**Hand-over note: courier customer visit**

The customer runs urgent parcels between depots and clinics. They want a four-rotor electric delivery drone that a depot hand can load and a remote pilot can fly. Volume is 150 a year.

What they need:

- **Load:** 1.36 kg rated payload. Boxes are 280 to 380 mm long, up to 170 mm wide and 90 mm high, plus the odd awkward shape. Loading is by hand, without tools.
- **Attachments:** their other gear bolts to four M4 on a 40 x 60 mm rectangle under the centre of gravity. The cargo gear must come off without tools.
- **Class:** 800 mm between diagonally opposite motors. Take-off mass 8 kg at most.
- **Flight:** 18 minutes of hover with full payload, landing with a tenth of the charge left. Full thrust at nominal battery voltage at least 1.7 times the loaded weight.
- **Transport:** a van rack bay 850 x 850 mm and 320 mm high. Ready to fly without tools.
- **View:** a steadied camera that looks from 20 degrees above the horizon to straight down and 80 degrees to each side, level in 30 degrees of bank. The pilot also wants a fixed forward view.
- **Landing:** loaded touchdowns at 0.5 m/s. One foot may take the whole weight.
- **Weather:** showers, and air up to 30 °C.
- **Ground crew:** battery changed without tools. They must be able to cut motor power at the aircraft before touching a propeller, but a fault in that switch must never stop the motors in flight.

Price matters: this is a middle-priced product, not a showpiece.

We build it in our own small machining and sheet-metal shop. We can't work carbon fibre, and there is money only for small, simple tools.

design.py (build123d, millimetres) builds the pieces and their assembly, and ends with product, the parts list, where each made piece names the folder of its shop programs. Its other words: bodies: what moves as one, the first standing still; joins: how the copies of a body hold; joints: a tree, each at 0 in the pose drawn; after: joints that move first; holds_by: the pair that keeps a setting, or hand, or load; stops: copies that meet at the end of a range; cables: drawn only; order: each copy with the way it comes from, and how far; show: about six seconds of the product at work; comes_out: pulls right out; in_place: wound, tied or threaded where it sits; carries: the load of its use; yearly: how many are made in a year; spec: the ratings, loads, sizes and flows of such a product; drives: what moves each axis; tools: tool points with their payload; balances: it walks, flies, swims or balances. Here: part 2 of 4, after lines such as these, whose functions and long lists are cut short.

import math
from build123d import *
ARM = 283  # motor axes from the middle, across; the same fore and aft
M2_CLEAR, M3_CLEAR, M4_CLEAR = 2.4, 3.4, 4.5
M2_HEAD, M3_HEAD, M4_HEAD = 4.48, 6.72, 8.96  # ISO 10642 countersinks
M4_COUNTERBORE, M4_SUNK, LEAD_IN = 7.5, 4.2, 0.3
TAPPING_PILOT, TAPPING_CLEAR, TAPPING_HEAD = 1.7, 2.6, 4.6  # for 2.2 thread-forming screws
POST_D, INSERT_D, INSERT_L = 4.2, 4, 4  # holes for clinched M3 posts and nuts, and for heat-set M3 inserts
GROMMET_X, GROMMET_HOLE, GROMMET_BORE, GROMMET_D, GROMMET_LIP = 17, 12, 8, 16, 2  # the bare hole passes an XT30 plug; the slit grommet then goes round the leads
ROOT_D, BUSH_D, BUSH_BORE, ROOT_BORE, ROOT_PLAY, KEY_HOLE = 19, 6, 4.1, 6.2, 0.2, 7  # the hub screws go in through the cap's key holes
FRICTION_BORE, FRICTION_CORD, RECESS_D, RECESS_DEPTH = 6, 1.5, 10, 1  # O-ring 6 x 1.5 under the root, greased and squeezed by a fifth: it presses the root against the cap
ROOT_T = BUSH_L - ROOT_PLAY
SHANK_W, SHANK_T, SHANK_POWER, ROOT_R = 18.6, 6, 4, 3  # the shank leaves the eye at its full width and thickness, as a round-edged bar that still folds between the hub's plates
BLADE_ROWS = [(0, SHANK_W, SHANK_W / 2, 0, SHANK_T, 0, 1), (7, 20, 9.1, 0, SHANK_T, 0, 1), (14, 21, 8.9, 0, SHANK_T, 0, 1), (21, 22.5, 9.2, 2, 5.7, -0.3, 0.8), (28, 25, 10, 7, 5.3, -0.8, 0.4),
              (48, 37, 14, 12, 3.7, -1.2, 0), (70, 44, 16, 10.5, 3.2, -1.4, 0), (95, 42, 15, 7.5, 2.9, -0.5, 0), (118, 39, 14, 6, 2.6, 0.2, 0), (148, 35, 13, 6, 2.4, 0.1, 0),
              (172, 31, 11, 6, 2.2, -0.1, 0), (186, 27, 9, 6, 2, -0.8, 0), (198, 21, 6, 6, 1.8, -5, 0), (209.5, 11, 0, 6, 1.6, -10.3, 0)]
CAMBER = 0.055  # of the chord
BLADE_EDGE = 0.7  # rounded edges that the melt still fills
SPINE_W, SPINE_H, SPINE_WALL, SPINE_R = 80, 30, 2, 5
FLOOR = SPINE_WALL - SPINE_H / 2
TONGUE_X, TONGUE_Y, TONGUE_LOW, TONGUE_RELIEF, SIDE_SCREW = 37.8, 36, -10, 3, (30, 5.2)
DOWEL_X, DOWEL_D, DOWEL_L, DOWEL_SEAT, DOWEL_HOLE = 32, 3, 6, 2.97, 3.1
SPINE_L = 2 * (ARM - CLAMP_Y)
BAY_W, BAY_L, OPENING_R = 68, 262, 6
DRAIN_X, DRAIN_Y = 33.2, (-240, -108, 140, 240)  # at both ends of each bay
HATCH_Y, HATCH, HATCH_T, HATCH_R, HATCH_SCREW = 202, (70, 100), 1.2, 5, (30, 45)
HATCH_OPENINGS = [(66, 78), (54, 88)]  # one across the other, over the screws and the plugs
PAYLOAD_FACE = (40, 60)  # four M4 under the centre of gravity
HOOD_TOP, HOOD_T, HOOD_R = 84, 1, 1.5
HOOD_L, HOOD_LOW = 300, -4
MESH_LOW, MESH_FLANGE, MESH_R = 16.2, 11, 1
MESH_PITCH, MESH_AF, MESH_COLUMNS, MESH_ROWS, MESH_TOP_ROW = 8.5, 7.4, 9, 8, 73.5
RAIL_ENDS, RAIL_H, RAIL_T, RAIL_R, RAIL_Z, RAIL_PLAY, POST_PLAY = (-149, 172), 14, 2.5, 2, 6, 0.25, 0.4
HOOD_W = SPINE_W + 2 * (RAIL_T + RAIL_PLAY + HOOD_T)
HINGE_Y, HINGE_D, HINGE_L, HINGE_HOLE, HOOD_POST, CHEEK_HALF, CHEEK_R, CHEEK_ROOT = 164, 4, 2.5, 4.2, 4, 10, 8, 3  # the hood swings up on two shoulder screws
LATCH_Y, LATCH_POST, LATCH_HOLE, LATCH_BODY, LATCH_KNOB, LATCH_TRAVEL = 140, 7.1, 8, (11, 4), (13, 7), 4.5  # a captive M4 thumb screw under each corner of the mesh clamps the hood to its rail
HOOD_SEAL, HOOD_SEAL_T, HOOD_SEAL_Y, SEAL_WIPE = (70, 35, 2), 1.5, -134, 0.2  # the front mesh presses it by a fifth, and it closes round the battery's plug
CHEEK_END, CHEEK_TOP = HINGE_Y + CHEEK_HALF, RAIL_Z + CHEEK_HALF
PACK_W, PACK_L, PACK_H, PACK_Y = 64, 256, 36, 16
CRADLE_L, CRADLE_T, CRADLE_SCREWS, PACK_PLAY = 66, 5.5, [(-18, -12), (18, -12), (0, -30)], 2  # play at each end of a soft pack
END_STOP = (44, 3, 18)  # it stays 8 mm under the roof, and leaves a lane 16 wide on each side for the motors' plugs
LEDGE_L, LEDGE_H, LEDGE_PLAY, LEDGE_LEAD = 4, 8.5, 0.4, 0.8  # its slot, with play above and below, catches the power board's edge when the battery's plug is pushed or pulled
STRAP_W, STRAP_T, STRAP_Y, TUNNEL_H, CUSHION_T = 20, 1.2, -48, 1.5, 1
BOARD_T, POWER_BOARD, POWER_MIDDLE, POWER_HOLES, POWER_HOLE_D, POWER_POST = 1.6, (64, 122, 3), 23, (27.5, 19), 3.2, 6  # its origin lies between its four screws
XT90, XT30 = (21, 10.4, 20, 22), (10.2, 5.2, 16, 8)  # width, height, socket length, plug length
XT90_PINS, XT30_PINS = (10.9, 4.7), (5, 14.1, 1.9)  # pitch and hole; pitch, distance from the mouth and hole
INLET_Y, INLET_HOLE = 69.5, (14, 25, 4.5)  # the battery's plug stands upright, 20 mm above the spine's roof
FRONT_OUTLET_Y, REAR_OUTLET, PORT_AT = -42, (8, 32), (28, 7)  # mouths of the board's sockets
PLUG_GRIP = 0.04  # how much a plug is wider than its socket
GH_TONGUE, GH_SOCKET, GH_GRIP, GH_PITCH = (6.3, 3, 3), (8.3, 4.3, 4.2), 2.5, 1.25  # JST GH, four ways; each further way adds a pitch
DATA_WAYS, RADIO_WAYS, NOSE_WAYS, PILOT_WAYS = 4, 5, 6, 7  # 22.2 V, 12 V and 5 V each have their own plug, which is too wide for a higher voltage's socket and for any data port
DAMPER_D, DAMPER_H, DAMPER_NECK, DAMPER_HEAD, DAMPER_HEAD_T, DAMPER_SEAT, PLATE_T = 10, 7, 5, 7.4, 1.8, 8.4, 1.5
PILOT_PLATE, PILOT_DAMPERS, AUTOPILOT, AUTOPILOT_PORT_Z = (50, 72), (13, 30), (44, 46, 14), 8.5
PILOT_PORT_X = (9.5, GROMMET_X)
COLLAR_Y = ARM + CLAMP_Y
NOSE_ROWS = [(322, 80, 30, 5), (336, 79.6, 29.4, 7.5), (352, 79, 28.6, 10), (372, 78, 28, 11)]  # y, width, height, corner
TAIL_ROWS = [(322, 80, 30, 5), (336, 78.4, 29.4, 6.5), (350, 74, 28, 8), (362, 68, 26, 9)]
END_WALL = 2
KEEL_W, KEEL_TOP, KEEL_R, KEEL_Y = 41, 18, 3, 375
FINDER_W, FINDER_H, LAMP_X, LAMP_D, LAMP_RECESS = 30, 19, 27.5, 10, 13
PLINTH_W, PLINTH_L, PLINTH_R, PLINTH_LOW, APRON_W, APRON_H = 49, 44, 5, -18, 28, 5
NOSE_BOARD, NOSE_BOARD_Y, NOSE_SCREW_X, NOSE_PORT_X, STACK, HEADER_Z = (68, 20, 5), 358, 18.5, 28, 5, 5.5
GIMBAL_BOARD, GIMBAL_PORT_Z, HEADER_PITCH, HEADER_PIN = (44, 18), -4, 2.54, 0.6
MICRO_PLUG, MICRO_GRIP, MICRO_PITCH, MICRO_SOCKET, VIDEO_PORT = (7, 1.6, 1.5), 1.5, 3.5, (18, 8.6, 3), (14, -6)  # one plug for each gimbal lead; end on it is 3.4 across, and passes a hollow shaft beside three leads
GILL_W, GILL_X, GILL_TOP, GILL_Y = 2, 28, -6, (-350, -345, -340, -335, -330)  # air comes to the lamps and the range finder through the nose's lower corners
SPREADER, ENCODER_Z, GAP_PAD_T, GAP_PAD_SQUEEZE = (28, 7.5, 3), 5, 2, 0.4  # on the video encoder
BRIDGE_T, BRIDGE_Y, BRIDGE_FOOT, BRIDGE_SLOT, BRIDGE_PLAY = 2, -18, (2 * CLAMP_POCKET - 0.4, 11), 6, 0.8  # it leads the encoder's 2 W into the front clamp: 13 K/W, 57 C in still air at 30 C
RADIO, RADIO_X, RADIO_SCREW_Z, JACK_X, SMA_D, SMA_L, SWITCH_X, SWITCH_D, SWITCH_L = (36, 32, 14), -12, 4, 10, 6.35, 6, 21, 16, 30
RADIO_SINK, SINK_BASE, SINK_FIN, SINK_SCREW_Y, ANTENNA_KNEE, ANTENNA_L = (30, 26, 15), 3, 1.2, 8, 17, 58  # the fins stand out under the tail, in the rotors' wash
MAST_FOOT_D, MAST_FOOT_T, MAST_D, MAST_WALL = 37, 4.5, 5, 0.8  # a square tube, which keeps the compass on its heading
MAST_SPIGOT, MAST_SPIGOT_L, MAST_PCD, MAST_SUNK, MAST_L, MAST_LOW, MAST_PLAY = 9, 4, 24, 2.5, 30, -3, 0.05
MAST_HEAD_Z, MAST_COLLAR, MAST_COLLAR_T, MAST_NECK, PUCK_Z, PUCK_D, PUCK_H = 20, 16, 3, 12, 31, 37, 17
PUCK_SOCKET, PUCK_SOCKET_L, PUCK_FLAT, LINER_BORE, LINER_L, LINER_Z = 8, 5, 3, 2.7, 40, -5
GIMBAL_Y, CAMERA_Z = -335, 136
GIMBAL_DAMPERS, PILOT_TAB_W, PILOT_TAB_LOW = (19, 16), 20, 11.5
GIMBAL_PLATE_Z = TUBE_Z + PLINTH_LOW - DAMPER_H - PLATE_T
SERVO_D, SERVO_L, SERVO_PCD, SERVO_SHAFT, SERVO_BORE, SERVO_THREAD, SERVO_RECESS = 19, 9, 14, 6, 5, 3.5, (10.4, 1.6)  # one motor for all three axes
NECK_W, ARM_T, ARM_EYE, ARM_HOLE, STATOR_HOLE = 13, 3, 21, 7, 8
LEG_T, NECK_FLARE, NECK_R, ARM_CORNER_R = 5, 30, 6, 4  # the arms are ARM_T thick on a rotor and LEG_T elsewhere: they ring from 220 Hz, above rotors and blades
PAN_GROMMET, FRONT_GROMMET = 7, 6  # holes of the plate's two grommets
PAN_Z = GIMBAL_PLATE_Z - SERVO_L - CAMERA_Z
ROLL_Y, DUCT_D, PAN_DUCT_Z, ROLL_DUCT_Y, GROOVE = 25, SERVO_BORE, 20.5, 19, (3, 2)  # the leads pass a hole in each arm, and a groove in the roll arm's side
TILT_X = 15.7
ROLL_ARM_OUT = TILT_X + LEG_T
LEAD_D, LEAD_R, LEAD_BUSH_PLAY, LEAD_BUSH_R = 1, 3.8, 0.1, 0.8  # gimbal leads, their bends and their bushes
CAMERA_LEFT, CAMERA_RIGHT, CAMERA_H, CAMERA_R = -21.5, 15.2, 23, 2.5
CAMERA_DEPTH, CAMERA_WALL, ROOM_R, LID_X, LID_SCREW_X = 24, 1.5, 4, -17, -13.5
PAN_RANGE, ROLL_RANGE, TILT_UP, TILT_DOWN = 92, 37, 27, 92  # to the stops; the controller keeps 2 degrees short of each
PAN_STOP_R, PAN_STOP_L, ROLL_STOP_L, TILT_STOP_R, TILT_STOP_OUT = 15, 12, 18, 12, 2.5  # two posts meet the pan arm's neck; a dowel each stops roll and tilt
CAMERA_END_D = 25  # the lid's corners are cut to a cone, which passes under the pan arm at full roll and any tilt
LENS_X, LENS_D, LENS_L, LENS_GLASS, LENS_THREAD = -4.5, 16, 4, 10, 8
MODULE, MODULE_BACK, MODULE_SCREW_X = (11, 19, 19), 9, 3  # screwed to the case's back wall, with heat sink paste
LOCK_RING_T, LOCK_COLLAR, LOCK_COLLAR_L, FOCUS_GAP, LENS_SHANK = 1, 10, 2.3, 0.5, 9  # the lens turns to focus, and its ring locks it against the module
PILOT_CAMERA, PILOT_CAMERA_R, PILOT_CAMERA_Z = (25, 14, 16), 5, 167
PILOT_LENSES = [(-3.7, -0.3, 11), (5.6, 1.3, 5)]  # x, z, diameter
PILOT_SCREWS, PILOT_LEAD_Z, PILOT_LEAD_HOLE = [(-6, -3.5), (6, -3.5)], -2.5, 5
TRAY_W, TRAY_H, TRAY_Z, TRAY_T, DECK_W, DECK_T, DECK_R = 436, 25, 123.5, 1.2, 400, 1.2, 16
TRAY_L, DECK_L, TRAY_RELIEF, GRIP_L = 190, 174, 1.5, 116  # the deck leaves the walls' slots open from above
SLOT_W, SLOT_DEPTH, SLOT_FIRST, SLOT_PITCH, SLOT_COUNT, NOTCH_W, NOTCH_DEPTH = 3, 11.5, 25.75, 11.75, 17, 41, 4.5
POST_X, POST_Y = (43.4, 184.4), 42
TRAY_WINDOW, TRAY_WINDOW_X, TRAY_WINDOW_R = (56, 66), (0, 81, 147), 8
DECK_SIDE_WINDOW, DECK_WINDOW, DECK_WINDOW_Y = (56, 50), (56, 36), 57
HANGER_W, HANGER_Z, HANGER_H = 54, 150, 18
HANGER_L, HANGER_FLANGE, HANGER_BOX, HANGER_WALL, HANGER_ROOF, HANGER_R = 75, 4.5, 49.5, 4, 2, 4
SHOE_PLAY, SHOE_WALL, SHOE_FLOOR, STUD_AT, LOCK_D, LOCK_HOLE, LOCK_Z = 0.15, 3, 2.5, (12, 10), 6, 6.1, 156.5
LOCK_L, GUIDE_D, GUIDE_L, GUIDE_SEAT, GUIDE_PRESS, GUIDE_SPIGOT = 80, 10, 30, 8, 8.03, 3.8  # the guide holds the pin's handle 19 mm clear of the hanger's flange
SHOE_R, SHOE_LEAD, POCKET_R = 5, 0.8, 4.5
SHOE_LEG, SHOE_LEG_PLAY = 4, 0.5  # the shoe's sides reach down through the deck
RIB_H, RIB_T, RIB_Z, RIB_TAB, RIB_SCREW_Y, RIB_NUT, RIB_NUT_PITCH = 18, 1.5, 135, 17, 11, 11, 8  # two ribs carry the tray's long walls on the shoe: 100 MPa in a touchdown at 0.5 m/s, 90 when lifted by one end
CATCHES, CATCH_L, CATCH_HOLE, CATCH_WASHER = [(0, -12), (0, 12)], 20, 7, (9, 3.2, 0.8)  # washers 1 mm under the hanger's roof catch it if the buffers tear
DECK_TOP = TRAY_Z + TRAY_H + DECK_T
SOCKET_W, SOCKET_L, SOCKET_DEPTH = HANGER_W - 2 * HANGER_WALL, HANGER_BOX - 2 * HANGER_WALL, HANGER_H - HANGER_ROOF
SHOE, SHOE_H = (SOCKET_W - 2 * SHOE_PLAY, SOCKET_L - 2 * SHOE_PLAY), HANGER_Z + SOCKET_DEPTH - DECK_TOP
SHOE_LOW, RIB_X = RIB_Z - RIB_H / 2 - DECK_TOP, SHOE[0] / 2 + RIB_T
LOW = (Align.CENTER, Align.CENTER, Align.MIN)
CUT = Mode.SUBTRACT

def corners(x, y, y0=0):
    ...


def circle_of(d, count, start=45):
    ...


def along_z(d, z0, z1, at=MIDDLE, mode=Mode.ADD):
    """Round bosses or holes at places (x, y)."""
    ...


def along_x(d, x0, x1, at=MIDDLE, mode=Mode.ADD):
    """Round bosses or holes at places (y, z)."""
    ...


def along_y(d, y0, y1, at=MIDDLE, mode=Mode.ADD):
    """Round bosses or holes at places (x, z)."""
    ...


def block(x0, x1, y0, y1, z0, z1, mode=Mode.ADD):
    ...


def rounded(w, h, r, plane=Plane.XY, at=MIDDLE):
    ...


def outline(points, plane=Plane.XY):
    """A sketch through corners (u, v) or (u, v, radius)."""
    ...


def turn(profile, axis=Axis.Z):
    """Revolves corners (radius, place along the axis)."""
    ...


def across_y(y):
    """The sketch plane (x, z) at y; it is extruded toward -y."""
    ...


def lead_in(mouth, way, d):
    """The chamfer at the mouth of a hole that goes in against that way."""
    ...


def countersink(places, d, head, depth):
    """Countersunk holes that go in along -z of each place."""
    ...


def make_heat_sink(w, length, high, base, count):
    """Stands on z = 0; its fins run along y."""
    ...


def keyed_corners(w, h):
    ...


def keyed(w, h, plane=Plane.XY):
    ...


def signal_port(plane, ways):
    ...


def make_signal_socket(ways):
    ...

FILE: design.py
def aerofoil(row, face):
    """The upper (1) or lower (-1) line of a blade section, from the leading to the trailing edge."""
    x, chord, lead, angle, thick, z, form = row
    points = []
    for k in range(13):
        u = (1 - math.cos(math.pi * k / 12)) / 2
        wing = BLADE_EDGE / 2 + (thick - BLADE_EDGE) * math.sqrt(u * (1 - u)) * (1.2 - 0.45 * u)
        bar = thick / 2 * (1 - abs(2 * u - 1) ** SHANK_POWER) ** (1 / SHANK_POWER)
        half = (form * bar + (1 - form) * wing) * (0 < k < 12)
        arch = 4 * CAMBER * chord * u * (1 - u) * (1 - form)
        points.append((x, lead - u * chord, z + (0.5 - u) * chord * math.tan(math.radians(angle)) + arch + face * half))
    return Edge.make_spline([Vector(p) for p in points], parameters=list(range(13)))


def blade_root():
    """The eye round the bush. It is flat between the hub's plates, and rounds off from there into the shank's faces."""
    r, h = ROOT_D / 2, ROOT_T / 2
    side = [(0, h, 0), (r - 1.5, h, ROOT_R), (r - 0.1, h - 1.2, 0)]
    with BuildPart() as root:
        turn([*[(x, -z, blend) for x, z, blend in side], (r, 0), *side[::-1]])
    return root.part


def blade_recess():
    """The room for the friction ring, under the root."""
    top = RECESS_DEPTH - ROOT_T / 2
    with BuildPart() as recess:
        turn([(0, -ROOT_T), (RECESS_D / 2, -ROOT_T), (RECESS_D / 2, top, RECESS_DEPTH / 2), (0, top)])
    return recess.part


def make_blade_ccw():
    """Turns anticlockwise, seen from above; its tip bends down."""
    with BuildPart() as blade:
        add(Solid.make_loft([Wire([aerofoil(row, 1), aerofoil(row, -1)]) for row in BLADE_ROWS]))
        add(blade_root())
        along_z(ROOT_BORE, -ROOT_T, ROOT_T, mode=CUT)
        add(blade_recess(), mode=CUT)
    return blade.part


def make_blade_cw():
    with BuildPart() as blade:
        add(mirror(make_blade_ccw(), Plane.XZ, mode=Mode.PRIVATE))
    return blade.part


# ======== Spine, hood and battery: origin in the middle, at the height of the tube axes

SIDE_SCREWS = [(sy * (ARM - SIDE_SCREW[0]), sz * SIDE_SCREW[1]) for sy in (-1, 1) for sz in (-1, 1)]
HATCH_SCREWS = corners(*HATCH_SCREW, -HATCH_Y) + corners(*HATCH_SCREW, HATCH_Y)
HINGE, LATCH_PLACES = (HINGE_Y, RAIL_Z), [(-LATCH_Y, RAIL_Z), (LATCH_Y, RAIL_Z)]
POWER_SCREWS = corners(*POWER_HOLES, -HATCH_Y)
OUTLET_PLACES = [(GROMMET_X, FRONT_OUTLET_Y), (-GROMMET_X, FRONT_OUTLET_Y), (-REAR_OUTLET[0], REAR_OUTLET[1]), REAR_OUTLET]
CRADLE_HOLES = [(way * x, PACK_Y + way * (PACK_L / 2 + y)) for way in (-1, 1) for x, y in CRADLE_SCREWS]
DRAINS = [(side * DRAIN_X, y) for side in (-1, 1) for y in DRAIN_Y]
BUFFERS = corners(PAYLOAD_FACE[0] / 2, PAYLOAD_FACE[1] / 2)


def make_spine():
    with BuildPart() as spine:
        with BuildSketch(Plane.XZ):
            RectangleRounded(SPINE_W, SPINE_H, SPINE_R)
            RectangleRounded(SPINE_W - 2 * SPINE_WALL, SPINE_H - 2 * SPINE_WALL, SPINE_R - SPINE_WALL, mode=CUT)
        extrude(amount=SPINE_L / 2, both=True)
        extrude(rounded(BAY_W, BAY_L, OPENING_R, at=[(0, PACK_Y)]), SPINE_H, mode=CUT)
        extrude(rounded(*INLET_HOLE, at=[(0, INLET_Y - HATCH_Y)]), SPINE_H, mode=CUT)
        for size in HATCH_OPENINGS:
            extrude(rounded(*size, HATCH_R, at=[(0, -HATCH_Y), (0, HATCH_Y)]), SPINE_H, mode=CUT)
        along_z(POST_D, 0, SPINE_H, HATCH_SCREWS, CUT)
        along_z(POST_D, -SPINE_H, 0, POWER_SCREWS + CATCHES, CUT)
        along_z(M3_CLEAR, -SPINE_H, 0, CRADLE_HOLES + DRAINS, CUT)
        along_z(M4_CLEAR, -SPINE_H, 0, BUFFERS, CUT)
        along_z(DAMPER_NECK, -SPINE_H, 0, corners(*PILOT_DAMPERS, HATCH_Y), CUT)
        along_z(DAMPER_SEAT, -SPINE_H, FLOOR - PLATE_T, corners(*PILOT_DAMPERS, HATCH_Y), CUT)
        along_x(M3_CLEAR, -SPINE_W, SPINE_W, SIDE_SCREWS, CUT)
        along_x(POST_D, -SPINE_W, SPINE_W, [HINGE], CUT)
        along_x(LATCH_POST, -SPINE_W, SPINE_W, LATCH_PLACES, CUT)
    return spine.part


def make_hatch():
    """It is bedded on a sealant that doesn't set."""
    with BuildPart() as hatch:
        extrude(rounded(*HATCH, HATCH_R), HATCH_T)
        along_z(M3_CLEAR, 0, HATCH_T, corners(*HATCH_SCREW), CUT)
    return hatch.part


def make_hood_rail():
    """It lies over the posts of hinge and latches. The hood's side swings past it, and is clamped on it."""
    front, rear = RAIL_ENDS
    with BuildPart() as rail:
        extrude(rounded(RAIL_H, rear - front, RAIL_R, at=[(0, (front + rear) / 2)]), RAIL_T)
        along_z(POST_D + POST_PLAY, 0, RAIL_T, [(0, HINGE_Y)], CUT)
        along_z(LATCH_POST + POST_PLAY, 0, RAIL_T, [(0, y) for y, _ in LATCH_PLACES], CUT)
    return rail.part


SEAL_HOLE = [(-y, x + INLET_Y - HATCH_Y - HOOD_SEAL_Y) for x, y in keyed_corners(*[size - 2 * SEAL_WIPE for size in XT90[:2]])]


def make_hood_seal():
    """Stuck on the spine's roof, it keeps rain off the power board."""
    with BuildPart() as seal:
        extrude(rounded(*HOOD_SEAL), HOOD_SEAL_T)
        extrude(outline(SEAL_HOLE), HOOD_SEAL_T, mode=CUT)
    return seal.part


def channel(half, back, tips, t, r):
    """Corners of a bent U: half its outer width, the outside of its back, the tips of its legs."""
    inside = back + math.copysign(t, tips - back)
    return [(-half, tips), (-half, back, r + t), (half, back, r + t), (half, tips), (half - t, tips), (half - t, inside, r), (t - half, inside, r), (t - half, tips)]


CHEEK = [(CHEEK_END, HOOD_LOW, CHEEK_R), (CHEEK_END, CHEEK_TOP, CHEEK_R), (HOOD_L / 2, CHEEK_TOP, CHEEK_ROOT)]


def make_hood():
    """The stressed lid of the battery bay. Each side runs on aft as a cheek, round the hinge."""
    root = [(HOOD_L / 2, 2 * CHEEK_TOP), (0, 2 * CHEEK_TOP), (0, HOOD_LOW)]
    with BuildPart() as hood:
        extrude(outline(channel(HOOD_W / 2, HOOD_TOP, HOOD_LOW, HOOD_T, HOOD_R), Plane.XZ), HOOD_L / 2, both=True)
        for x in (-HOOD_W / 2, HOOD_W / 2 - HOOD_T):
            extrude(outline(CHEEK + root, Plane.YZ.offset(x)), HOOD_T)
        along_x(HINGE_HOLE, -HOOD_W, HOOD_W, [HINGE], CUT)
        along_x(LATCH_HOLE, -HOOD_W, HOOD_W, LATCH_PLACES, CUT)
    return hood.part


MESH_HALF, MESH_TOP = HOOD_W / 2 - HOOD_T, HOOD_TOP - HOOD_T
MESH_HOLES = [((k - (MESH_COLUMNS - 1 - row % 2) / 2) * MESH_PITCH, MESH_TOP_ROW - row * MESH_PITCH * math.sqrt(3) / 2) for row in range(MESH_ROWS) for k in range(MESH_COLUMNS - row % 2)]


def make_mesh_panel():
    """Its face lies at y = 0; two flanges lap the hood's sides for spot welds."""
    flat = MESH_HALF - MESH_R - HOOD_T
    with BuildPart() as panel:
        extrude(outline(channel(MESH_HALF, 0, MESH_FLANGE, HOOD_T, MESH_R), Plane.XY.offset(MESH_LOW)), MESH_TOP - HOOD_R - MESH_LOW)
        block(-flat, flat, 0, HOOD_T, MESH_LOW, MESH_TOP)
        with BuildSketch(Plane.XZ):
            with Locations(*MESH_HOLES):
                RegularPolygon(MESH_AF / 2, 6, major_radius=False, rotation=30)
        extrude(amount=-HOOD_T, mode=CUT)
    return panel.part


def make_battery_cradle():
    """Stands on z = 0; the pack's end lies at y = 0. The inserts' holes are blind, so no metal faces the cells."""
    half, (wide, thick, high) = PACK_W / 2, END_STOP
    back, board = PACK_PLAY + thick, POWER_POST - SPINE_WALL
    with BuildPart() as cradle:
        block(-half, half, -CRADLE_L, back, 0, CRADLE_T)
        extrude(outline([(PACK_PLAY, 0), (back, 0), (back, high), (PACK_PLAY + 1, high), (PACK_PLAY, high - 3)], Plane.YZ), wide / 2, both=True)
        block(-wide / 2, wide / 2, back, back + LEDGE_L, 0, LEDGE_H)
        low, top, mouth = board - LEDGE_PLAY, board + BOARD_T + LEDGE_PLAY, back + LEDGE_L
        catch = [(back, low), (mouth - LEDGE_LEAD, low), (mouth, low - LEDGE_LEAD), (mouth, top + LEDGE_LEAD), (mouth - LEDGE_LEAD, top), (back, top)]
        extrude(outline(catch, Plane.YZ), wide / 2, both=True, mode=CUT)
        block(-half, half, STRAP_Y - STRAP_W / 2 - 1, STRAP_Y + STRAP_W / 2 + 1, 0, TUNNEL_H, CUT)
        extrude(rounded(20, 16, 4, at=[(0, -13)]), CRADLE_T, mode=CUT)
        along_z(INSERT_D, 0, INSERT_L + 0.5, CRADLE_SCREWS, CUT)
    return cradle.part


def make_battery():
    with BuildPart() as pack:
        Box(PACK_W, PACK_L, PACK_H, align=LOW)
        fillet(pack.edges(), 3)
    return pack.part


def make_strap():
    """Its ends overlap by 40 mm, and are drawn as one loop"""
    half, top = PACK_W / 2, CRADLE_T + CUSHION_T + PACK_H
    loop = lambda t: [(-half - t, TUNNEL_H - t, t), (half + t, TUNNEL_H - t, t), (half + t, top + t, 3 + t), (-half - t, top + t, 3 + t)]
    with BuildPart() as strap:
        extrude(outline(loop(STRAP_T), Plane.XZ), STRAP_W / 2, both=True)
        extrude(outline(loop(0), Plane.XZ), STRAP_W / 2, both=True, mode=CUT)
    return strap.part


def make_power_board():
    pitch, reach, d = XT30_PINS
    with BuildPart() as board:
        extrude(rounded(*POWER_BOARD, at=[(0, POWER_MIDDLE)]), BOARD_T)
        along_z(POWER_HOLE_D, 0, BOARD_T, corners(*POWER_HOLES), CUT)
        along_z(XT90_PINS[1], 0, BOARD_T, [(0, INLET_Y + side * XT90_PINS[0] / 2) for side in (-1, 1)], CUT)
        along_z(d, 0, BOARD_T, [(x + side * pitch / 2, y - math.copysign(reach, y)) for x, y in OUTLET_PLACES for side in (-1, 1)], CUT)
    return board.part


def make_autopilot_plate():
    with BuildPart() as plate:
        extrude(rounded(*PILOT_PLATE, OPENING_R), PLATE_T)
        along_z(DAMPER_NECK, 0, PLATE_T, corners(*PILOT_DAMPERS), CUT)
    return plate.part


def port(x, y, z, way):
    """A socket's mouth that looks along y."""
    return Plane((x, y, z), (1, 0, 0), (0, way, 0))


PILOT_ROWS = {-1: (-PILOT_PORT_X[1], -PILOT_PORT_X[0], 0, *PILOT_PORT_X), 1: (-PILOT_PORT_X[1], 0, PILOT_PORT_X[1])}
AUTOPILOT_PORTS = [port(x, way * AUTOPILOT[1] / 2, AUTOPILOT_PORT_Z, way) for way, row in PILOT_ROWS.items() for x in row]
AUTOPILOT_WAYS = [DATA_WAYS] * 2 + [PILOT_WAYS] + [DATA_WAYS] * 5


def make_autopilot():
    with BuildPart() as case:
        extrude(rounded(*AUTOPILOT[:2], 1.5), AUTOPILOT[2])
        chamfer(case.faces().sort_by(Axis.Z)[-1].edges(), 1)
        for plane, ways in zip(AUTOPILOT_PORTS, AUTOPILOT_WAYS):
            signal_port(plane, ways)
    return case.part


# ======== Nose and tail: origin in the aircraft's middle, at the height of the tube axes

MAST_SCREWS = [circle_of(MAST_PCD, 1, angle)[0] for angle in (90, 225, 315)]  # unevenly spaced: the foot fits one way
NOSE_SCREWS = [(-NOSE_SCREW_X, 0), (NOSE_SCREW_X, 0)]
LAMPS = [(-LAMP_X, 0), (LAMP_X, 0)]
NOSE_END, TAIL_END = NOSE_ROWS[-1][0], TAIL_ROWS[-1][0]
RADIO_SCREWS = [(RADIO_X, side * RADIO_SCREW_Z) for side in (-1, 1)]
JACKS = [(RADIO_X + side * JACK_X, 0) for side in (1, -1)]
SINK_SCREWS = [(0, side * SINK_SCREW_Y) for side in (-1, 1)]
SINK_Y = TAIL_END - END_WALL - RADIO[1] / 2
NOSE_BOARD_BACK = BOARD_T - NOSE_BOARD_Y
SPREADER_Y = NOSE_BOARD_BACK + STACK + BOARD_T + SPREADER[2]


def fairing(rows, way, wall=0):
    """The nose's or tail's body, or with wall the room inside it."""
    first, *rest = [rounded(w - 2 * wall, h - 2 * wall, r - wall, across_y(way * (y - END_WALL * bool(wall and y == rows[-1][0])))) for y, w, h, r in rows]
    with BuildPart() as body:
        loft([first, *rest])
        if not wall:
            fillet(body.faces().sort_by(Axis.Y)[0 if way < 0 else -1].edges(), 1.8)
        extrude(first, rows[0][0] - COLLAR_Y + wall, dir=(0, -way, 0))
    return body.part

def collar_holes(way):
    along_x(M3_CLEAR, -SPINE_W, SPINE_W, [(way * (ARM + SIDE_SCREW[0]), side * SIDE_SCREW[1]) for side in (-1, 1)], CUT)


def make_nose():
    dampers = corners(*GIMBAL_DAMPERS, GIMBAL_Y)
    inner = END_WALL - NOSE_END
    with BuildPart() as keel:
        extrude(rounded(KEEL_W, KEEL_TOP + SPINE_H / 2, KEEL_R, across_y(-COLLAR_Y), [(0, (KEEL_TOP - SPINE_H / 2) / 2)]), KEEL_Y - COLLAR_Y)
        chamfer(keel.faces().sort_by(Axis.Y)[0].edges(), 1.2)
        extrude(outline([(-COLLAR_Y, SPINE_H / 2), (-COLLAR_Y, KEEL_TOP), (-COLLAR_Y - 8, KEEL_TOP)], Plane.YZ), KEEL_W, both=True, mode=CUT)
    with BuildPart() as nose:
        add(fairing(NOSE_ROWS, -1))
        add(keel.part)
        extrude(rounded(PLINTH_W, PLINTH_L, PLINTH_R, Plane.XY.offset(PLINTH_LOW), [(0, GIMBAL_Y)]), 5)
        block(-APRON_W / 2, APRON_W / 2, GIMBAL_Y - PLINTH_L / 2, GIMBAL_Y - PLINTH_L / 2 + END_WALL, PLINTH_LOW - APRON_H, PLINTH_LOW)
        add(fairing(NOSE_ROWS, -1, SPINE_WALL), mode=CUT)
        collar_holes(-1)
        block(-SPREADER[0] / 2 - BRIDGE_PLAY, SPREADER[0] / 2 + BRIDGE_PLAY, SPREADER_Y, -COLLAR_Y, 0, BRIDGE_PLAY - FLOOR, CUT)
        for side in (-1, 1):
            for y in GILL_Y:
                block(side * GILL_X, side * SPINE_W, y - GILL_W / 2, y + GILL_W / 2, -SPINE_H, GILL_TOP, CUT)
        # Range finder window, lamp recesses, and the bosses of the boards behind them
        extrude(rounded(FINDER_W, FINDER_H, 1.5, across_y(inner + 1)), KEEL_Y, mode=CUT)
        extrude(rounded(LAMP_RECESS, LAMP_RECESS, 3, across_y(0.7 - NOSE_END), LAMPS), END_WALL, mode=CUT)
        along_y(LAMP_D + 0.1, -KEEL_Y, inner + 1, LAMPS, CUT)
        along_y(5, inner - 1, -NOSE_BOARD_Y, NOSE_SCREWS)
        along_y(TAPPING_PILOT, inner + 1, -NOSE_BOARD_Y, NOSE_SCREWS, CUT)
        # Damper seats and the gimbal's cable way below, the mast's seat above
        along_z(DAMPER_NECK, PLINTH_LOW, FLOOR + 2, dampers, CUT)
        along_z(DAMPER_SEAT, PLINTH_LOW + PLATE_T, FLOOR + 2, dampers, CUT)
        along_z(14, PLINTH_LOW, FLOOR + 2, [(0, GIMBAL_Y - 2)], CUT)
        along_z(MAST_SPIGOT + 0.3, 0, KEEL_TOP, [(0, GIMBAL_Y)], CUT)
        along_z(TAPPING_PILOT, 0, KEEL_TOP, [(x, GIMBAL_Y + y) for x, y in MAST_SCREWS], CUT)
    return nose.part


def make_tail():
    with BuildPart() as tail:
        add(fairing(TAIL_ROWS, 1))
        add(fairing(TAIL_ROWS, 1, SPINE_WALL), mode=CUT)
        collar_holes(1)
        for d, at in ((SMA_D + 0.35, JACKS), (M3_CLEAR, RADIO_SCREWS), (SWITCH_D + 0.3, [(SWITCH_X, 0)])):
            along_y(d, TAIL_END - END_WALL - 1, TAIL_END + 1, at, CUT)
        extrude(rounded(RADIO_SINK[0] + 1, RADIO_SINK[1] + 1, 1, at=[(RADIO_X, SINK_Y)]), -SPINE_H, mode=CUT)
    return tail.part


def make_nose_board():
    with BuildPart() as board:
        extrude(rounded(*NOSE_BOARD), BOARD_T)
        along_z(M2_CLEAR, 0, BOARD_T, NOSE_SCREWS, CUT)
    return board.part


def make_range_finder():
    """Stands on the nose board and fills the window."""
    with BuildPart() as finder:
        extrude(rounded(FINDER_W - 0.5, FINDER_H - 0.5, 1.4), KEEL_Y - NOSE_BOARD_Y - 0.6)
    return finder.part


def make_lamp_lens():
    """Its flange lies on z = 0, inside the nose's front wall."""
    with BuildPart() as lens:
        turn([(0, -8), (2, -8), (LAMP_D / 2, -1), (LAMP_D / 2 + 0.8, -1), (LAMP_D / 2 + 0.8, 0), (LAMP_D / 2, 0), (LAMP_D / 2, END_WALL + 0.4, 1.2), (0, END_WALL + 0.4)])
    return lens.part


HEADER_PINS = [((k - 1.5) * HEADER_PITCH, 0) for k in range(4)]


def make_stack_header():
    with BuildPart() as header:
        Box(4 * HEADER_PITCH, HEADER_PITCH, STACK, align=LOW)
        along_z(HEADER_PIN + PLUG_GRIP, STACK, STACK + BOARD_T, HEADER_PINS)
    return header.part


MICRO_PORTS = [Plane((k * MICRO_PITCH, BOARD_T + MICRO_SOCKET[2], GIMBAL_PORT_Z), (0, 0, 1), (0, 1, 0)) for k in range(-2, 3)]  # pan, roll, tilt, camera, pilot's camera
ETHERNET_PORT = port(VIDEO_PORT[0], BOARD_T + GH_SOCKET[2], VIDEO_PORT[1], 1)


def make_gimbal_controller():
    """Five sockets take the gimbal's leads; the encoder, under its heat spreader, sends both cameras' video out by Ethernet."""
    w, h, depth = MICRO_SOCKET
    with BuildPart() as board:
        extrude(rounded(*GIMBAL_BOARD, 2, Plane.XZ), -BOARD_T)
        along_y(M2_CLEAR, 0, BOARD_T, NOSE_SCREWS, CUT)
        along_y(HEADER_PIN, 0, BOARD_T, [(x, HEADER_Z) for x, _ in HEADER_PINS], CUT)
        with Locations(port(0, BOARD_T, ENCODER_Z, 1)):
            Box(*SPREADER, align=LOW)
        block(-w / 2, w / 2, BOARD_T, BOARD_T + depth, GIMBAL_PORT_Z - h / 2, GIMBAL_PORT_Z + h / 2)
        for plane in MICRO_PORTS:
            extrude(keyed(*MICRO_PLUG[:2], plane), -MICRO_PLUG[2], mode=CUT)
        with Locations(ETHERNET_PORT):
            add(make_signal_socket(DATA_WAYS))
    return board.part


BRIDGE_FRONT, BRIDGE_LOW = SPREADER_Y + GAP_PAD_T - GAP_PAD_SQUEEZE + ARM - BRIDGE_Y, ENCODER_Z - SPREADER[1] / 2 + FLOOR + BRIDGE_T
BRIDGE_MAST = GIMBAL_Y + ARM - BRIDGE_Y


def make_heat_bridge():
    """Its origin lies under its screw. Its foot lies under the clamp's roof, with heat sink paste; the nose slides on over its fork, which passes the receiver's cable and presses on the encoder's pad."""
    side = [(0, 0), (0, BRIDGE_T), (BRIDGE_FRONT, BRIDGE_T, 2 * BRIDGE_T), (BRIDGE_FRONT, BRIDGE_LOW), (BRIDGE_FRONT + BRIDGE_T, BRIDGE_LOW), (BRIDGE_FRONT + BRIDGE_T, 0, BRIDGE_T)]
    with BuildPart() as bridge:
        extrude(outline(side, Plane.YZ), SPREADER[0] / 2, both=True)
        extrude(rounded(*BRIDGE_FOOT, 1), BRIDGE_T)
        along_z(BRIDGE_SLOT, 0, BRIDGE_T, [(0, BRIDGE_MAST)], CUT)
        block(-BRIDGE_SLOT / 2, BRIDGE_SLOT / 2, BRIDGE_FRONT, BRIDGE_MAST, BRIDGE_LOW, BRIDGE_T, CUT)
        along_z(POST_D, 0, BRIDGE_T, mode=CUT)
    return bridge.part


RADIO_PORTS, RADIO_PORT_WAYS = [port(x, -RADIO[1], 0, -1) for x in (-8, 1, 9)], [RADIO_WAYS, DATA_WAYS, DATA_WAYS]  # supply, flight controller, Ethernet


def make_radio():
    """Its back lies at y = 0."""
    with BuildPart() as radio:
        extrude(rounded(RADIO[0], RADIO[2], 2, Plane.XZ), RADIO[1])
        along_y(3, -5, 0, [(x - RADIO_X, z) for x, z in RADIO_SCREWS], CUT)
        along_z(3, -RADIO[2] / 2, 4 - RADIO[2] / 2, [(x, y - RADIO[1] / 2) for x, y in SINK_SCREWS], CUT)
        for plane, ways in zip(RADIO_PORTS, RADIO_PORT_WAYS):
            signal_port(plane, ways)
    return radio.part


def make_radio_sink():
    """Its two middle fins are cut away round the screws. It goes on with heat sink paste."""
    with BuildPart() as sink:
        add(make_heat_sink(*RADIO_SINK, SINK_BASE, 8))
        along_z(M3_CLEAR, 0, SINK_BASE, SINK_SCREWS, CUT)
        along_z(6.5, SINK_BASE, RADIO_SINK[2], SINK_SCREWS, CUT)
    return sink.part


def make_radio_jack():
    """SMA, 1/4-36."""
    with BuildPart() as jack:
        along_y(SMA_D, 0, END_WALL + SMA_L)
        along_y(1.3, END_WALL, END_WALL + SMA_L, mode=CUT)
    return jack.part


def make_antenna():
    """Its whip stands along +y from the elbow."""
    with BuildPart() as whip:
        turn([(0, 0), (4, 0), (3.5, ANTENNA_L, 3), (0, ANTENNA_L)])
    with BuildPart() as antenna:
        turn([(0, 3), (0.65, 3), (0.65, 7), (SMA_D / 2, 7), (SMA_D / 2, 0), (5, 0), (5, 10), (4.5, 11), (4.5, ANTENNA_KNEE + 5, 2), (0, ANTENNA_KNEE + 5)])
        with Locations(Location((0, 0, ANTENNA_KNEE), (-90, 0, 0))):
            add(whip.part)
    return antenna.part


def make_safety_switch():
    """16 mm emergency stop with a lamp in its mushroom; the panel's face is z = 0. Body, head and tabs are drawn as one"""
    with BuildPart() as switch:
        turn([(0, -25), (7.5, -25), (7.5, -12), (SWITCH_D / 2, -12), (SWITCH_D / 2, 0), (10, 0), (10, 7, 1), (6, 7), (6, 12), (12, 12), (12, 18, 2), (6, 20), (0, 20)])
        block(-4, 4, -2.5, 2.5, -SWITCH_L, -25)
    return switch.part


# ======== Mast: origin on the nose's roof

MAST_BORE, MAST_SEAT = MAST_D - 2 * MAST_WALL, MAST_D + 2 * MAST_PLAY
MAST_FOOT_FRONT = [(MAST_FOOT_D / 2 - 1.5, MAST_FOOT_T), (MAST_FOOT_D / 2, MAST_FOOT_T - 1.5)]
MAST_FOOT_BACK = [(MAST_FOOT_D / 2, 0), (MAST_SPIGOT / 2, 0), (MAST_SPIGOT / 2, 0.4 - MAST_SPIGOT_L), (MAST_SPIGOT / 2 - 0.4, -MAST_SPIGOT_L)]


def square(side, z0, z1, mode=Mode.ADD):
    block(-side / 2, side / 2, -side / 2, side / 2, z0, z1, mode)


def make_mast_foot():
    with BuildPart() as foot:
        turn([(0, MAST_FOOT_T), *MAST_FOOT_FRONT, *MAST_FOOT_BACK, (0, -MAST_SPIGOT_L)])
        along_z(MAST_BORE, -MAST_SPIGOT_L, 0, mode=CUT)
        along_z(MAST_SEAT, MAST_LOW, MAST_FOOT_T, mode=CUT)
        lead_in((0, 0, MAST_FOOT_T), (0, 0, 1), MAST_SEAT)
        square(MAST_SEAT, MAST_LOW, MAST_FOOT_T, CUT)
        along_z(TAPPING_CLEAR, 0, MAST_FOOT_T, MAST_SCREWS, CUT)
        along_z(TAPPING_HEAD, MAST_FOOT_T - MAST_SUNK, MAST_FOOT_T, MAST_SCREWS, CUT)
    return foot.part


def make_mast_tube():
    with BuildPart() as tube:
        square(MAST_D, 0, MAST_L)
        square(MAST_BORE, 0, MAST_L, CUT)
    return tube.part


def mast_head_profile():
    spigot, top = PUCK_SOCKET / 2 - MAST_PLAY, PUCK_Z + PUCK_SOCKET_L - 0.5
    return [(MAST_COLLAR / 2, MAST_HEAD_Z), (MAST_COLLAR / 2, MAST_HEAD_Z + MAST_COLLAR_T), (MAST_NECK / 2, MAST_HEAD_Z + MAST_COLLAR_T + 1), (MAST_NECK / 2, PUCK_Z), (spigot, PUCK_Z), (spigot, top - 0.4), (spigot - 0.4, top)]


def make_mast_head():
    """The flat on its spigot faces aft, and clocks the receiver."""
    profile = mast_head_profile()
    with BuildPart() as head:
        turn([(MAST_BORE / 2, MAST_HEAD_Z), *profile, (MAST_BORE / 2, profile[-1][1])])
        along_z(MAST_SEAT, MAST_HEAD_Z, MAST_LOW + MAST_L, mode=CUT)
        lead_in((0, 0, MAST_HEAD_Z), (0, 0, -1), MAST_SEAT)
        square(MAST_SEAT, MAST_HEAD_Z, MAST_LOW + MAST_L, CUT)
        block(-MAST_NECK, MAST_NECK, PUCK_FLAT - MAST_PLAY, MAST_NECK, PUCK_Z, PUCK_Z + PUCK_SOCKET_L, CUT)
    return head.part


def make_satellite_receiver():
    with BuildPart() as puck:
        turn([(0, 0), (PUCK_D / 2, 0, 1.5), (PUCK_D / 2, PUCK_H - 1, 2.5), (PUCK_D / 4, PUCK_H), (0, PUCK_H)])
        along_z(PUCK_SOCKET, 0, PUCK_SOCKET_L, mode=CUT)
        block(-PUCK_SOCKET, PUCK_SOCKET, PUCK_FLAT, PUCK_SOCKET, 0, PUCK_SOCKET_L)
    return puck.part


# ======== Gimbal: arms and camera have their origin where the axes meet

SERVO_SCREWS = circle_of(SERVO_PCD, 4)
TAB_Y = -PLINTH_L / 2 - 2 * PLATE_T  # outer face of the gimbal plate's tab
PILOT_LEAD_Y = TAB_Y + 9.5
*TAB_SCREWS, TAB_LEAD = [(x, PILOT_CAMERA_Z - GIMBAL_PLATE_Z + z) for x, z in [*PILOT_SCREWS, (0, PILOT_LEAD_Z)]]
DUCT_Y, DUCT_X = ROLL_Y - ARM_T - 1.5, ROLL_ARM_OUT - GROOVE[1] / 2
PAN_BACK = ROLL_Y + SERVO_L
PAN_LEAD_Z = PAN_Z - LEAD_R
CAMERA_WEB = TILT_X - SERVO_L
PAN_STOP_ANGLE = math.radians(PAN_RANGE) + math.asin((NECK_W + POST_D) / 2 / PAN_STOP_R)
PAN_STOPS = [(side * PAN_STOP_R * math.sin(PAN_STOP_ANGLE), PAN_STOP_R * math.cos(PAN_STOP_ANGLE)) for side in (-1, 1)]
ROLL_STOP_Z = (ARM_EYE + DOWEL_D) / 2 / math.cos(math.radians(ROLL_RANGE))  # the roll arm's top meets this dowel
TILT_STOP = circle_of(2 * TILT_STOP_R, 1, (TILT_DOWN - TILT_UP) / 2)[0]
TILT_STEP_Y, TILT_STEP_X = TILT_STOP_R * math.cos(math.radians(TILT_DOWN + TILT_UP) / 2) - DOWEL_D / 2, CAMERA_RIGHT - TILT_STOP_OUT  # a step in the camera's end meets that one
MODULE_SCREWS = [(LENS_X + side * MODULE_SCREW_X, 0) for side in (-1, 1)]
MODULE_FRONT = MODULE_BACK - MODULE[1]


def servo_face(plane):
    """Places of the four screws that go in along -z of the plane."""
    return [plane.location * Pos(x, y) for x, y in SERVO_SCREWS]


SERVO_FACES = {  # the faces on which the heads lie
    "pan rotor": Plane((0, 0, PAN_Z - ARM_T), (1, 0, 0), (0, 0, -1)),
    "roll stator": Plane((0, PAN_BACK + LEG_T, 0), (1, 0, 0), (0, 1, 0)),
    "roll rotor": Plane((0, ROLL_Y - ARM_T, 0), (1, 0, 0), (0, -1, 0)),
    "tilt stator": Plane((ROLL_ARM_OUT, 0, 0), (0, 1, 0), (1, 0, 0)),
    "tilt rotor": Plane((CAMERA_WEB - ARM_T, 0, 0), (0, 1, 0), (-1, 0, 0)),
}


def servo_holes(face):
    countersink(servo_face(SERVO_FACES[face]), M2_CLEAR, M2_HEAD, LEG_T if "stator" in face else ARM_T)


def make_servo_stator():
    with BuildPart() as stator:
        along_z(SERVO_D, 0, 3.8)
        along_z(SERVO_D - 3.6, 0, SERVO_L - 4)
        along_z(SERVO_SHAFT, 0, SERVO_L, mode=CUT)
        along_z(SERVO_RECESS[0], 0, SERVO_RECESS[1], mode=CUT)
        along_z(2, 0, SERVO_THREAD, SERVO_SCREWS, CUT)
    return stator.part


def make_servo_rotor():
    with BuildPart() as rotor:
        along_z(SERVO_D, 4.1, SERVO_L)
        along_z(SERVO_D - 3.2, 0, SERVO_L - 3.8, mode=CUT)
        along_z(SERVO_SHAFT - 0.1, SERVO_RECESS[1] + 0.4, SERVO_L)
        along_z(SERVO_BORE, 0, SERVO_L, mode=CUT)
        along_z(2, SERVO_L - SERVO_THREAD, SERVO_L, SERVO_SCREWS, CUT)
    return rotor.part


def make_gimbal_plate():
    """Lies on z = 0 about the pan axis; the tab in front carries the pilot's camera."""
    front = -PLINTH_L / 2
    with BuildPart() as plate:
        extrude(rounded(PLINTH_W, PLINTH_L, PLINTH_R), PLATE_T)
        extrude(outline([(front + 1, 0), (front + 1, PLATE_T), (TAB_Y, PLATE_T, 2 * PLATE_T), (TAB_Y, -PILOT_TAB_LOW), (TAB_Y + PLATE_T, -PILOT_TAB_LOW), (TAB_Y + PLATE_T, 0, PLATE_T)], Plane.YZ), PILOT_TAB_W / 2, both=True)
        along_z(DAMPER_NECK, 0, PLATE_T, corners(*GIMBAL_DAMPERS), CUT)
        along_z(M2_CLEAR, 0, PLATE_T, SERVO_SCREWS, CUT)
        along_z(POST_D, 0, PLATE_T, PAN_STOPS, CUT)
        along_z(PAN_GROMMET, 0, PLATE_T, mode=CUT)
        along_z(FRONT_GROMMET, 0, PLATE_T, [(0, PILOT_LEAD_Y)], CUT)
        along_y(M2_CLEAR, TAB_Y, front, TAB_SCREWS, CUT)
        along_y(PILOT_LEAD_HOLE, TAB_Y, front, [TAB_LEAD], CUT)
    return plate.part


def make_pilot_camera():
    """Its back lies at y = 0."""
    w, depth, h = PILOT_CAMERA
    with BuildPart() as case:
        extrude(rounded(w, h, PILOT_CAMERA_R, Plane.XZ), depth)
        fillet(case.faces().sort_by(Axis.Y)[0].edges(), 0.8)
        for x, z, d in PILOT_LENSES:
            along_y(d, -depth, 4 - depth, [(x, z)], CUT)
        along_y(2, -4, 0, PILOT_SCREWS, CUT)
    return case.part


def make_pilot_lens(d):
    with BuildPart() as lens:
        turn([(0, -4), (d / 2, -4), (d / 2, 1), (0.4 * d, 1), (0.36 * d, 0.4), (0, 0.8)])
    return lens.part


PAN_UNDER = PAN_Z - ARM_T
PAN_TOP, PAN_SEAT = PAN_UNDER + LEG_T, ARM_EYE / 2


def neck(length):
    """Corners of the pan arm's neck, from where it leaves an eye round the origin."""
    x, y = circle_of(ARM_EYE, 1, NECK_FLARE)[0]
    side = [(x, y, 0), (NECK_W / 2, y + (x - NECK_W / 2) / math.tan(math.radians(NECK_FLARE)), NECK_R), (NECK_W / 2, length, 0)]
    return side + [(-u, v, r) for u, v, r in side[::-1]]


def make_pan_arm():
    back = PAN_BACK + LEG_T
    with BuildPart() as arm:
        along_z(ARM_EYE, PAN_UNDER, PAN_TOP)
        extrude(outline(neck(back), Plane.XY.offset(PAN_UNDER)), LEG_T)
        along_y(ARM_EYE, PAN_BACK, back)
        extrude(outline(neck(PAN_TOP), across_y(back)), LEG_T)
        fillet(arm.edges().filter_by(Axis.X).group_by(Axis.Z)[-1].sort_by(Axis.Y)[-1], ARM_CORNER_R)
        block(-ARM_EYE, ARM_EYE, -ARM_EYE, PAN_SEAT, PAN_Z, PAN_TOP, CUT)
        along_z(ARM_HOLE, PAN_UNDER, PAN_Z, mode=CUT)
        for d, z in ((STATOR_HOLE, 0), (DOWEL_SEAT, ROLL_STOP_Z), (DUCT_D, PAN_DUCT_Z)):
            along_y(d, PAN_BACK, back, [(0, z)], CUT)
            lead_in((0, back, z), (0, 1, 0), d)
        servo_holes("pan rotor")
        servo_holes("roll stator")
    return arm.part


ROLL_PLAN = [(-ARM_EYE / 2, ROLL_Y), (-ARM_EYE / 2, ROLL_Y - ARM_T), (TILT_X, ROLL_Y - ARM_T, ARM_CORNER_R), (TILT_X, -ARM_EYE / 2), (ROLL_ARM_OUT, -ARM_EYE / 2), (ROLL_ARM_OUT, ROLL_Y, ARM_CORNER_R)]


def make_roll_arm():
    (wide, deep), inner = GROOVE, TILT_X - ARM_CORNER_R
    with BuildPart() as arm:
        extrude(outline(ROLL_PLAN), ARM_EYE / 2, both=True)
        block(TILT_X, ROLL_ARM_OUT, -ARM_EYE, 0, -ARM_EYE, ARM_EYE, CUT)
        along_x(ARM_EYE, TILT_X, ROLL_ARM_OUT)
        along_y(ARM_HOLE, ROLL_Y - ARM_T, ROLL_Y, mode=CUT)
        for d, at in ((STATOR_HOLE, (0, 0)), (DOWEL_SEAT, TILT_STOP), (DUCT_D, (ROLL_DUCT_Y, 0))):
            along_x(d, inner, ROLL_ARM_OUT, [at], CUT)
            lead_in((ROLL_ARM_OUT, *at), (1, 0, 0), d)
        block(ROLL_ARM_OUT - deep, ROLL_ARM_OUT, 0, ROLL_DUCT_Y, -wide / 2, wide / 2, CUT)
        servo_holes("roll rotor")
        servo_holes("tilt stator")
    return arm.part


def camera_body():
    with BuildPart() as body:
        block(CAMERA_LEFT, CAMERA_RIGHT + CAMERA_R + 1, -CAMERA_DEPTH / 2, CAMERA_DEPTH / 2, -CAMERA_H / 2, CAMERA_H / 2)
        fillet(body.edges(), CAMERA_R)
        split(bisect_by=Plane.YZ.offset(CAMERA_RIGHT), keep=Keep.BOTTOM)
        flare = (CAMERA_RIGHT - CAMERA_LEFT + 2) * math.tan(math.radians(ROLL_RANGE))
        cone = [(CAMERA_LEFT, CAMERA_END_D / 2), (CAMERA_RIGHT + 2, CAMERA_END_D / 2 + flare), (CAMERA_RIGHT + 2, 0), (CAMERA_LEFT - 1, 0), (CAMERA_LEFT - 1, CAMERA_END_D / 2)]
        revolve(outline(cone, Plane.XZ), Axis.X, mode=Mode.INTERSECT)
    return body.part


CAMERA_ROOM = (CAMERA_DEPTH / 2 - CAMERA_WALL + MODULE_BACK, CAMERA_H - 2 * CAMERA_WALL)
ROOM_Y, ROOM_END, MOTOR_ROOM, LENS_HOLE = MODULE_BACK - CAMERA_ROOM[0] / 2, CAMERA_WEB - ARM_T, SERVO_D + 1, LOCK_COLLAR + 0.8


def make_camera_case():
    """It is the camera module's heat sink: 1.5 W warm it by 25 K in still air."""
    with BuildPart() as case:
        add(camera_body())
        split(bisect_by=Plane.YZ.offset(LID_X), keep=Keep.TOP)
        extrude(rounded(*CAMERA_ROOM, ROOM_R, Plane.YZ.offset(LID_X), [(ROOM_Y, 0)]), ROOM_END - LID_X, mode=CUT)
        along_x(MOTOR_ROOM, CAMERA_WEB, CAMERA_RIGHT, mode=CUT)
        along_x(ARM_HOLE, 0, CAMERA_WEB, mode=CUT)
        block(TILT_STEP_X, CAMERA_RIGHT, TILT_STEP_Y, CAMERA_DEPTH, -CAMERA_H, CAMERA_H, CUT)
        countersink([port(x, CAMERA_DEPTH / 2, z, 1) for x, z in MODULE_SCREWS], M2_CLEAR, M2_HEAD, CAMERA_DEPTH / 2)
        along_y(LENS_HOLE, -CAMERA_DEPTH, 0, [(LENS_X, 0)], CUT)
        along_y(TAPPING_CLEAR, 0, CAMERA_DEPTH, [(LID_SCREW_X, 0)], CUT)
        servo_holes("tilt rotor")
    return case.part


def make_camera_lid():
    depth, high = CAMERA_ROOM
    with BuildPart() as lid:
        add(camera_body())
        split(bisect_by=Plane.YZ.offset(LID_X), keep=Keep.BOTTOM)
        extrude(rounded(depth - 0.4, high - 0.4, ROOM_R - 0.2, Plane.YZ.offset(LID_X), [(ROOM_Y, 0)]), 1.2)
        block(LID_X, LID_SCREW_X + 2.8, MODULE_BACK - 8, MODULE_BACK, -3, 3)
        along_y(TAPPING_PILOT, 0, CAMERA_DEPTH, [(LID_SCREW_X, 0)], CUT)
    return lid.part


def make_camera_module():
    w, depth, h = MODULE
    with BuildPart() as module:
        extrude(rounded(depth, h, ROOM_R, Plane.YZ.offset(LENS_X), [(MODULE_FRONT + depth / 2, 0)]), w / 2, both=True)
        along_y(LENS_THREAD, MODULE_FRONT, MODULE_FRONT + 7, [(LENS_X, 0)], CUT)
        along_y(2, MODULE_BACK - 4, MODULE_BACK, MODULE_SCREWS, CUT)
    return module.part


def make_lens_lock_ring():
    """Its collar reaches through the case, and bears on the module at z = 0."""
    with BuildPart() as ring:
        along_z(LOCK_COLLAR, 0, LOCK_COLLAR_L)
        along_z(LENS_D, LOCK_COLLAR_L, LOCK_COLLAR_L + LOCK_RING_T)
        along_z(LENS_THREAD, 0, LOCK_COLLAR_L + LOCK_RING_T, mode=CUT)
    return ring.part


def make_camera_lens():
    """Its hood begins at z = 0, and touches nothing."""
    with BuildPart() as lens:
        turn([(0, -LENS_SHANK), (LENS_THREAD / 2, -LENS_SHANK), (LENS_THREAD / 2, 0), (LENS_D / 2, 0), (LENS_D / 2, LENS_L, 0.6), (LENS_GLASS / 2, LENS_L), (LENS_GLASS / 2, LENS_L - 1.5), (0, LENS_L - 1.5)])
    return lens.part


def make_lens_glass():
    with BuildPart() as glass:
        along_z(LENS_GLASS, LENS_L - 1.5, LENS_L - 0.2)
    return glass.part


# ======== Carrier

POSTS = [p for x in POST_X for p in corners(x, POST_Y)]
SLOTS_X = [side * (SLOT_FIRST + k * SLOT_PITCH) for side in (-1, 1) for k in range(SLOT_COUNT)]
SIDE_WINDOWS = [p for x in TRAY_WINDOW_X[1:] for p in corners(x, POST_Y)]
TRAY_WINDOWS = SIDE_WINDOWS + [(TRAY_WINDOW_X[0], side * POST_Y) for side in (-1, 1)]
DECK_WINDOWS = [(0, side * DECK_WINDOW_Y) for side in (-1, 1)]
DECK_SLOT, DECK_SLOTS = (SHOE_LEG + 2 * SHOE_LEG_PLAY, SHOE[1] + 2 * SHOE_LEG_PLAY, 1), [(side * (SHOE[0] - SHOE_LEG) / 2, 0) for side in (-1, 1)]
RIB_HALF, RIB_NUTS = TRAY_L / 2 - TRAY_T, [(RIB_NUT, side * RIB_NUT_PITCH / 2) for side in (-1, 1)]
RIB_SCREWS = [(side * RIB_SCREW_Y, 0) for side in (-1, 1)]
WALL_SCREWS = [(side * (RIB_X - x), RIB_Z - TRAY_Z + z) for side in (1, -1) for x, z in RIB_NUTS]


def make_carrier_tray():
    """Two straps hold a parcel under it; cords for odd shapes drop into the slots of its walls."""
    x, y, bend = TRAY_W / 2, TRAY_L / 2, 2 * TRAY_T
    side = y - bend - TRAY_RELIEF
    with BuildPart() as tray:
        extrude(outline(channel(y, 0, TRAY_H, TRAY_T, TRAY_T), Plane.YZ), x, both=True)
        for way in (-1, 1):
            block(way * (x - bend), way * x, bend - y, y - bend, 0, TRAY_T, CUT)
        extrude(outline(channel(x, 0, TRAY_H, TRAY_T, TRAY_T), Plane.XZ), side, both=True)
        for way in (-1, 1):
            with Locations(*[(u, way * y, TRAY_H) for u in SLOTS_X]):
                Box(SLOT_W, 2 * bend, 2 * SLOT_DEPTH, mode=CUT)
        block(-NOTCH_W / 2, NOTCH_W / 2, -y, y, TRAY_H - NOTCH_DEPTH, TRAY_H, CUT)
        block(-x, x, -GRIP_L / 2, GRIP_L / 2, TRAY_H - SLOT_DEPTH, TRAY_H, CUT)
        extrude(rounded(*TRAY_WINDOW, TRAY_WINDOW_R, at=TRAY_WINDOWS), TRAY_T, mode=CUT)
        along_z(POST_D, 0, TRAY_T, POSTS, CUT)
        along_y(M3_CLEAR, -TRAY_L, TRAY_L, WALL_SCREWS, CUT)
    return tray.part


def make_carrier_deck():
    with BuildPart() as deck:
        extrude(rounded(DECK_W, DECK_L, DECK_R), DECK_T)
        extrude(rounded(*DECK_SIDE_WINDOW, TRAY_WINDOW_R, at=SIDE_WINDOWS), DECK_T, mode=CUT)
        extrude(rounded(*DECK_WINDOW, TRAY_WINDOW_R, at=DECK_WINDOWS), DECK_T, mode=CUT)
        extrude(rounded(*DECK_SLOT, at=DECK_SLOTS), DECK_T, mode=CUT)
        along_z(M3_CLEAR, 0, DECK_T, POSTS, CUT)
        along_z(3, 0, DECK_T, corners(*STUD_AT), CUT)
    return deck.part


def make_carrier_rib():
    """Lies along x, with its outer face at y = 0. It stands on edge between the tray's long walls, so that the cargo's weight and tilt pass the deck by."""
    with BuildPart() as rib:
        extrude(outline(channel(RIB_HALF, 0, RIB_TAB, RIB_T, RIB_T)), RIB_H / 2, both=True)
        along_y(M4_CLEAR, 0, RIB_T, RIB_SCREWS, CUT)
        along_x(POST_D, -TRAY_L, TRAY_L, RIB_NUTS, CUT)
    return rib.part


def make_parcel_strap():
    """It lies round tray and deck, and opens to take a parcel 190 wide and 100 high as well. Stowed, its ends overlap, and are drawn as one loop"""
    half = [(TRAY_L / 2, 0, 2 * TRAY_T), (TRAY_L / 2, TRAY_H), (DECK_L / 2, TRAY_H + DECK_T)]
    inside = outline(half + [(-y, *rest) for y, *rest in half[::-1]], Plane.YZ)
    with BuildPart() as strap:
        extrude(offset(inside, STRAP_T, mode=Mode.PRIVATE), STRAP_W / 2, both=True)
        extrude(inside, STRAP_W / 2, both=True, mode=CUT)
    return strap.part

def make_carrier_shoe():
    """It lies on the deck at z = 0, and its two legs carry the ribs."""
    w, length = SHOE
    with BuildPart() as shoe:
        extrude(rounded(w, length, SHOE_R, Plane.XY.offset(SHOE_LOW)), SHOE_H - SHOE_LOW)
        block(SHOE_LEG - w / 2, w / 2 - SHOE_LEG, -length, length, SHOE_LOW, 0, CUT)
        along_x(4, -w, w, [(y, RIB_Z - DECK_TOP) for y, _ in RIB_SCREWS], CUT)
        chamfer(shoe.faces().sort_by(Axis.Z)[-1].edges(), SHOE_LEAD)
        extrude(rounded(w - 2 * SHOE_WALL, length - 2 * SHOE_WALL, POCKET_R, Plane.XY.offset(SHOE_FLOOR)), SHOE_H, mode=CUT)
        along_z(M3_CLEAR, 0, SHOE_FLOOR, corners(*STUD_AT), CUT)
        along_y(LOCK_HOLE, -length, length, [(0, LOCK_Z - DECK_TOP)], CUT)
    return shoe.part


def make_hanger():
    flange = HANGER_H - HANGER_FLANGE
    with BuildPart() as hanger:
        extrude(rounded(HANGER_W, HANGER_L, HANGER_R, Plane.XY.offset(flange)), HANGER_FLANGE)
        block(-HANGER_W / 2, HANGER_W / 2, -HANGER_BOX / 2, HANGER_BOX / 2, 0, flange)
        extrude(rounded(SOCKET_W, SOCKET_L, POCKET_R), SOCKET_DEPTH, mode=CUT)
        chamfer(hanger.faces().sort_by(Axis.Z)[0].inner_wires()[0].edges(), SHOE_LEAD)
        along_z(M4_CLEAR, flange, HANGER_H, BUFFERS, CUT)
        along_z(CATCH_HOLE, SOCKET_DEPTH, HANGER_H, CATCHES, CUT)
        along_y(LOCK_HOLE, -HANGER_L, 0, [(0, LOCK_Z - HANGER_Z)], CUT)
        along_y(GUIDE_SEAT, 0, HANGER_L, [(0, LOCK_Z - HANGER_Z)], CUT)
    return hanger.part


GUIDE_OUTSIDE = [(GUIDE_PRESS / 2 - LEAD_IN, -GUIDE_SPIGOT), (GUIDE_PRESS / 2, LEAD_IN - GUIDE_SPIGOT), (GUIDE_PRESS / 2, 0), (GUIDE_D / 2, 0), (GUIDE_D / 2, GUIDE_L)]
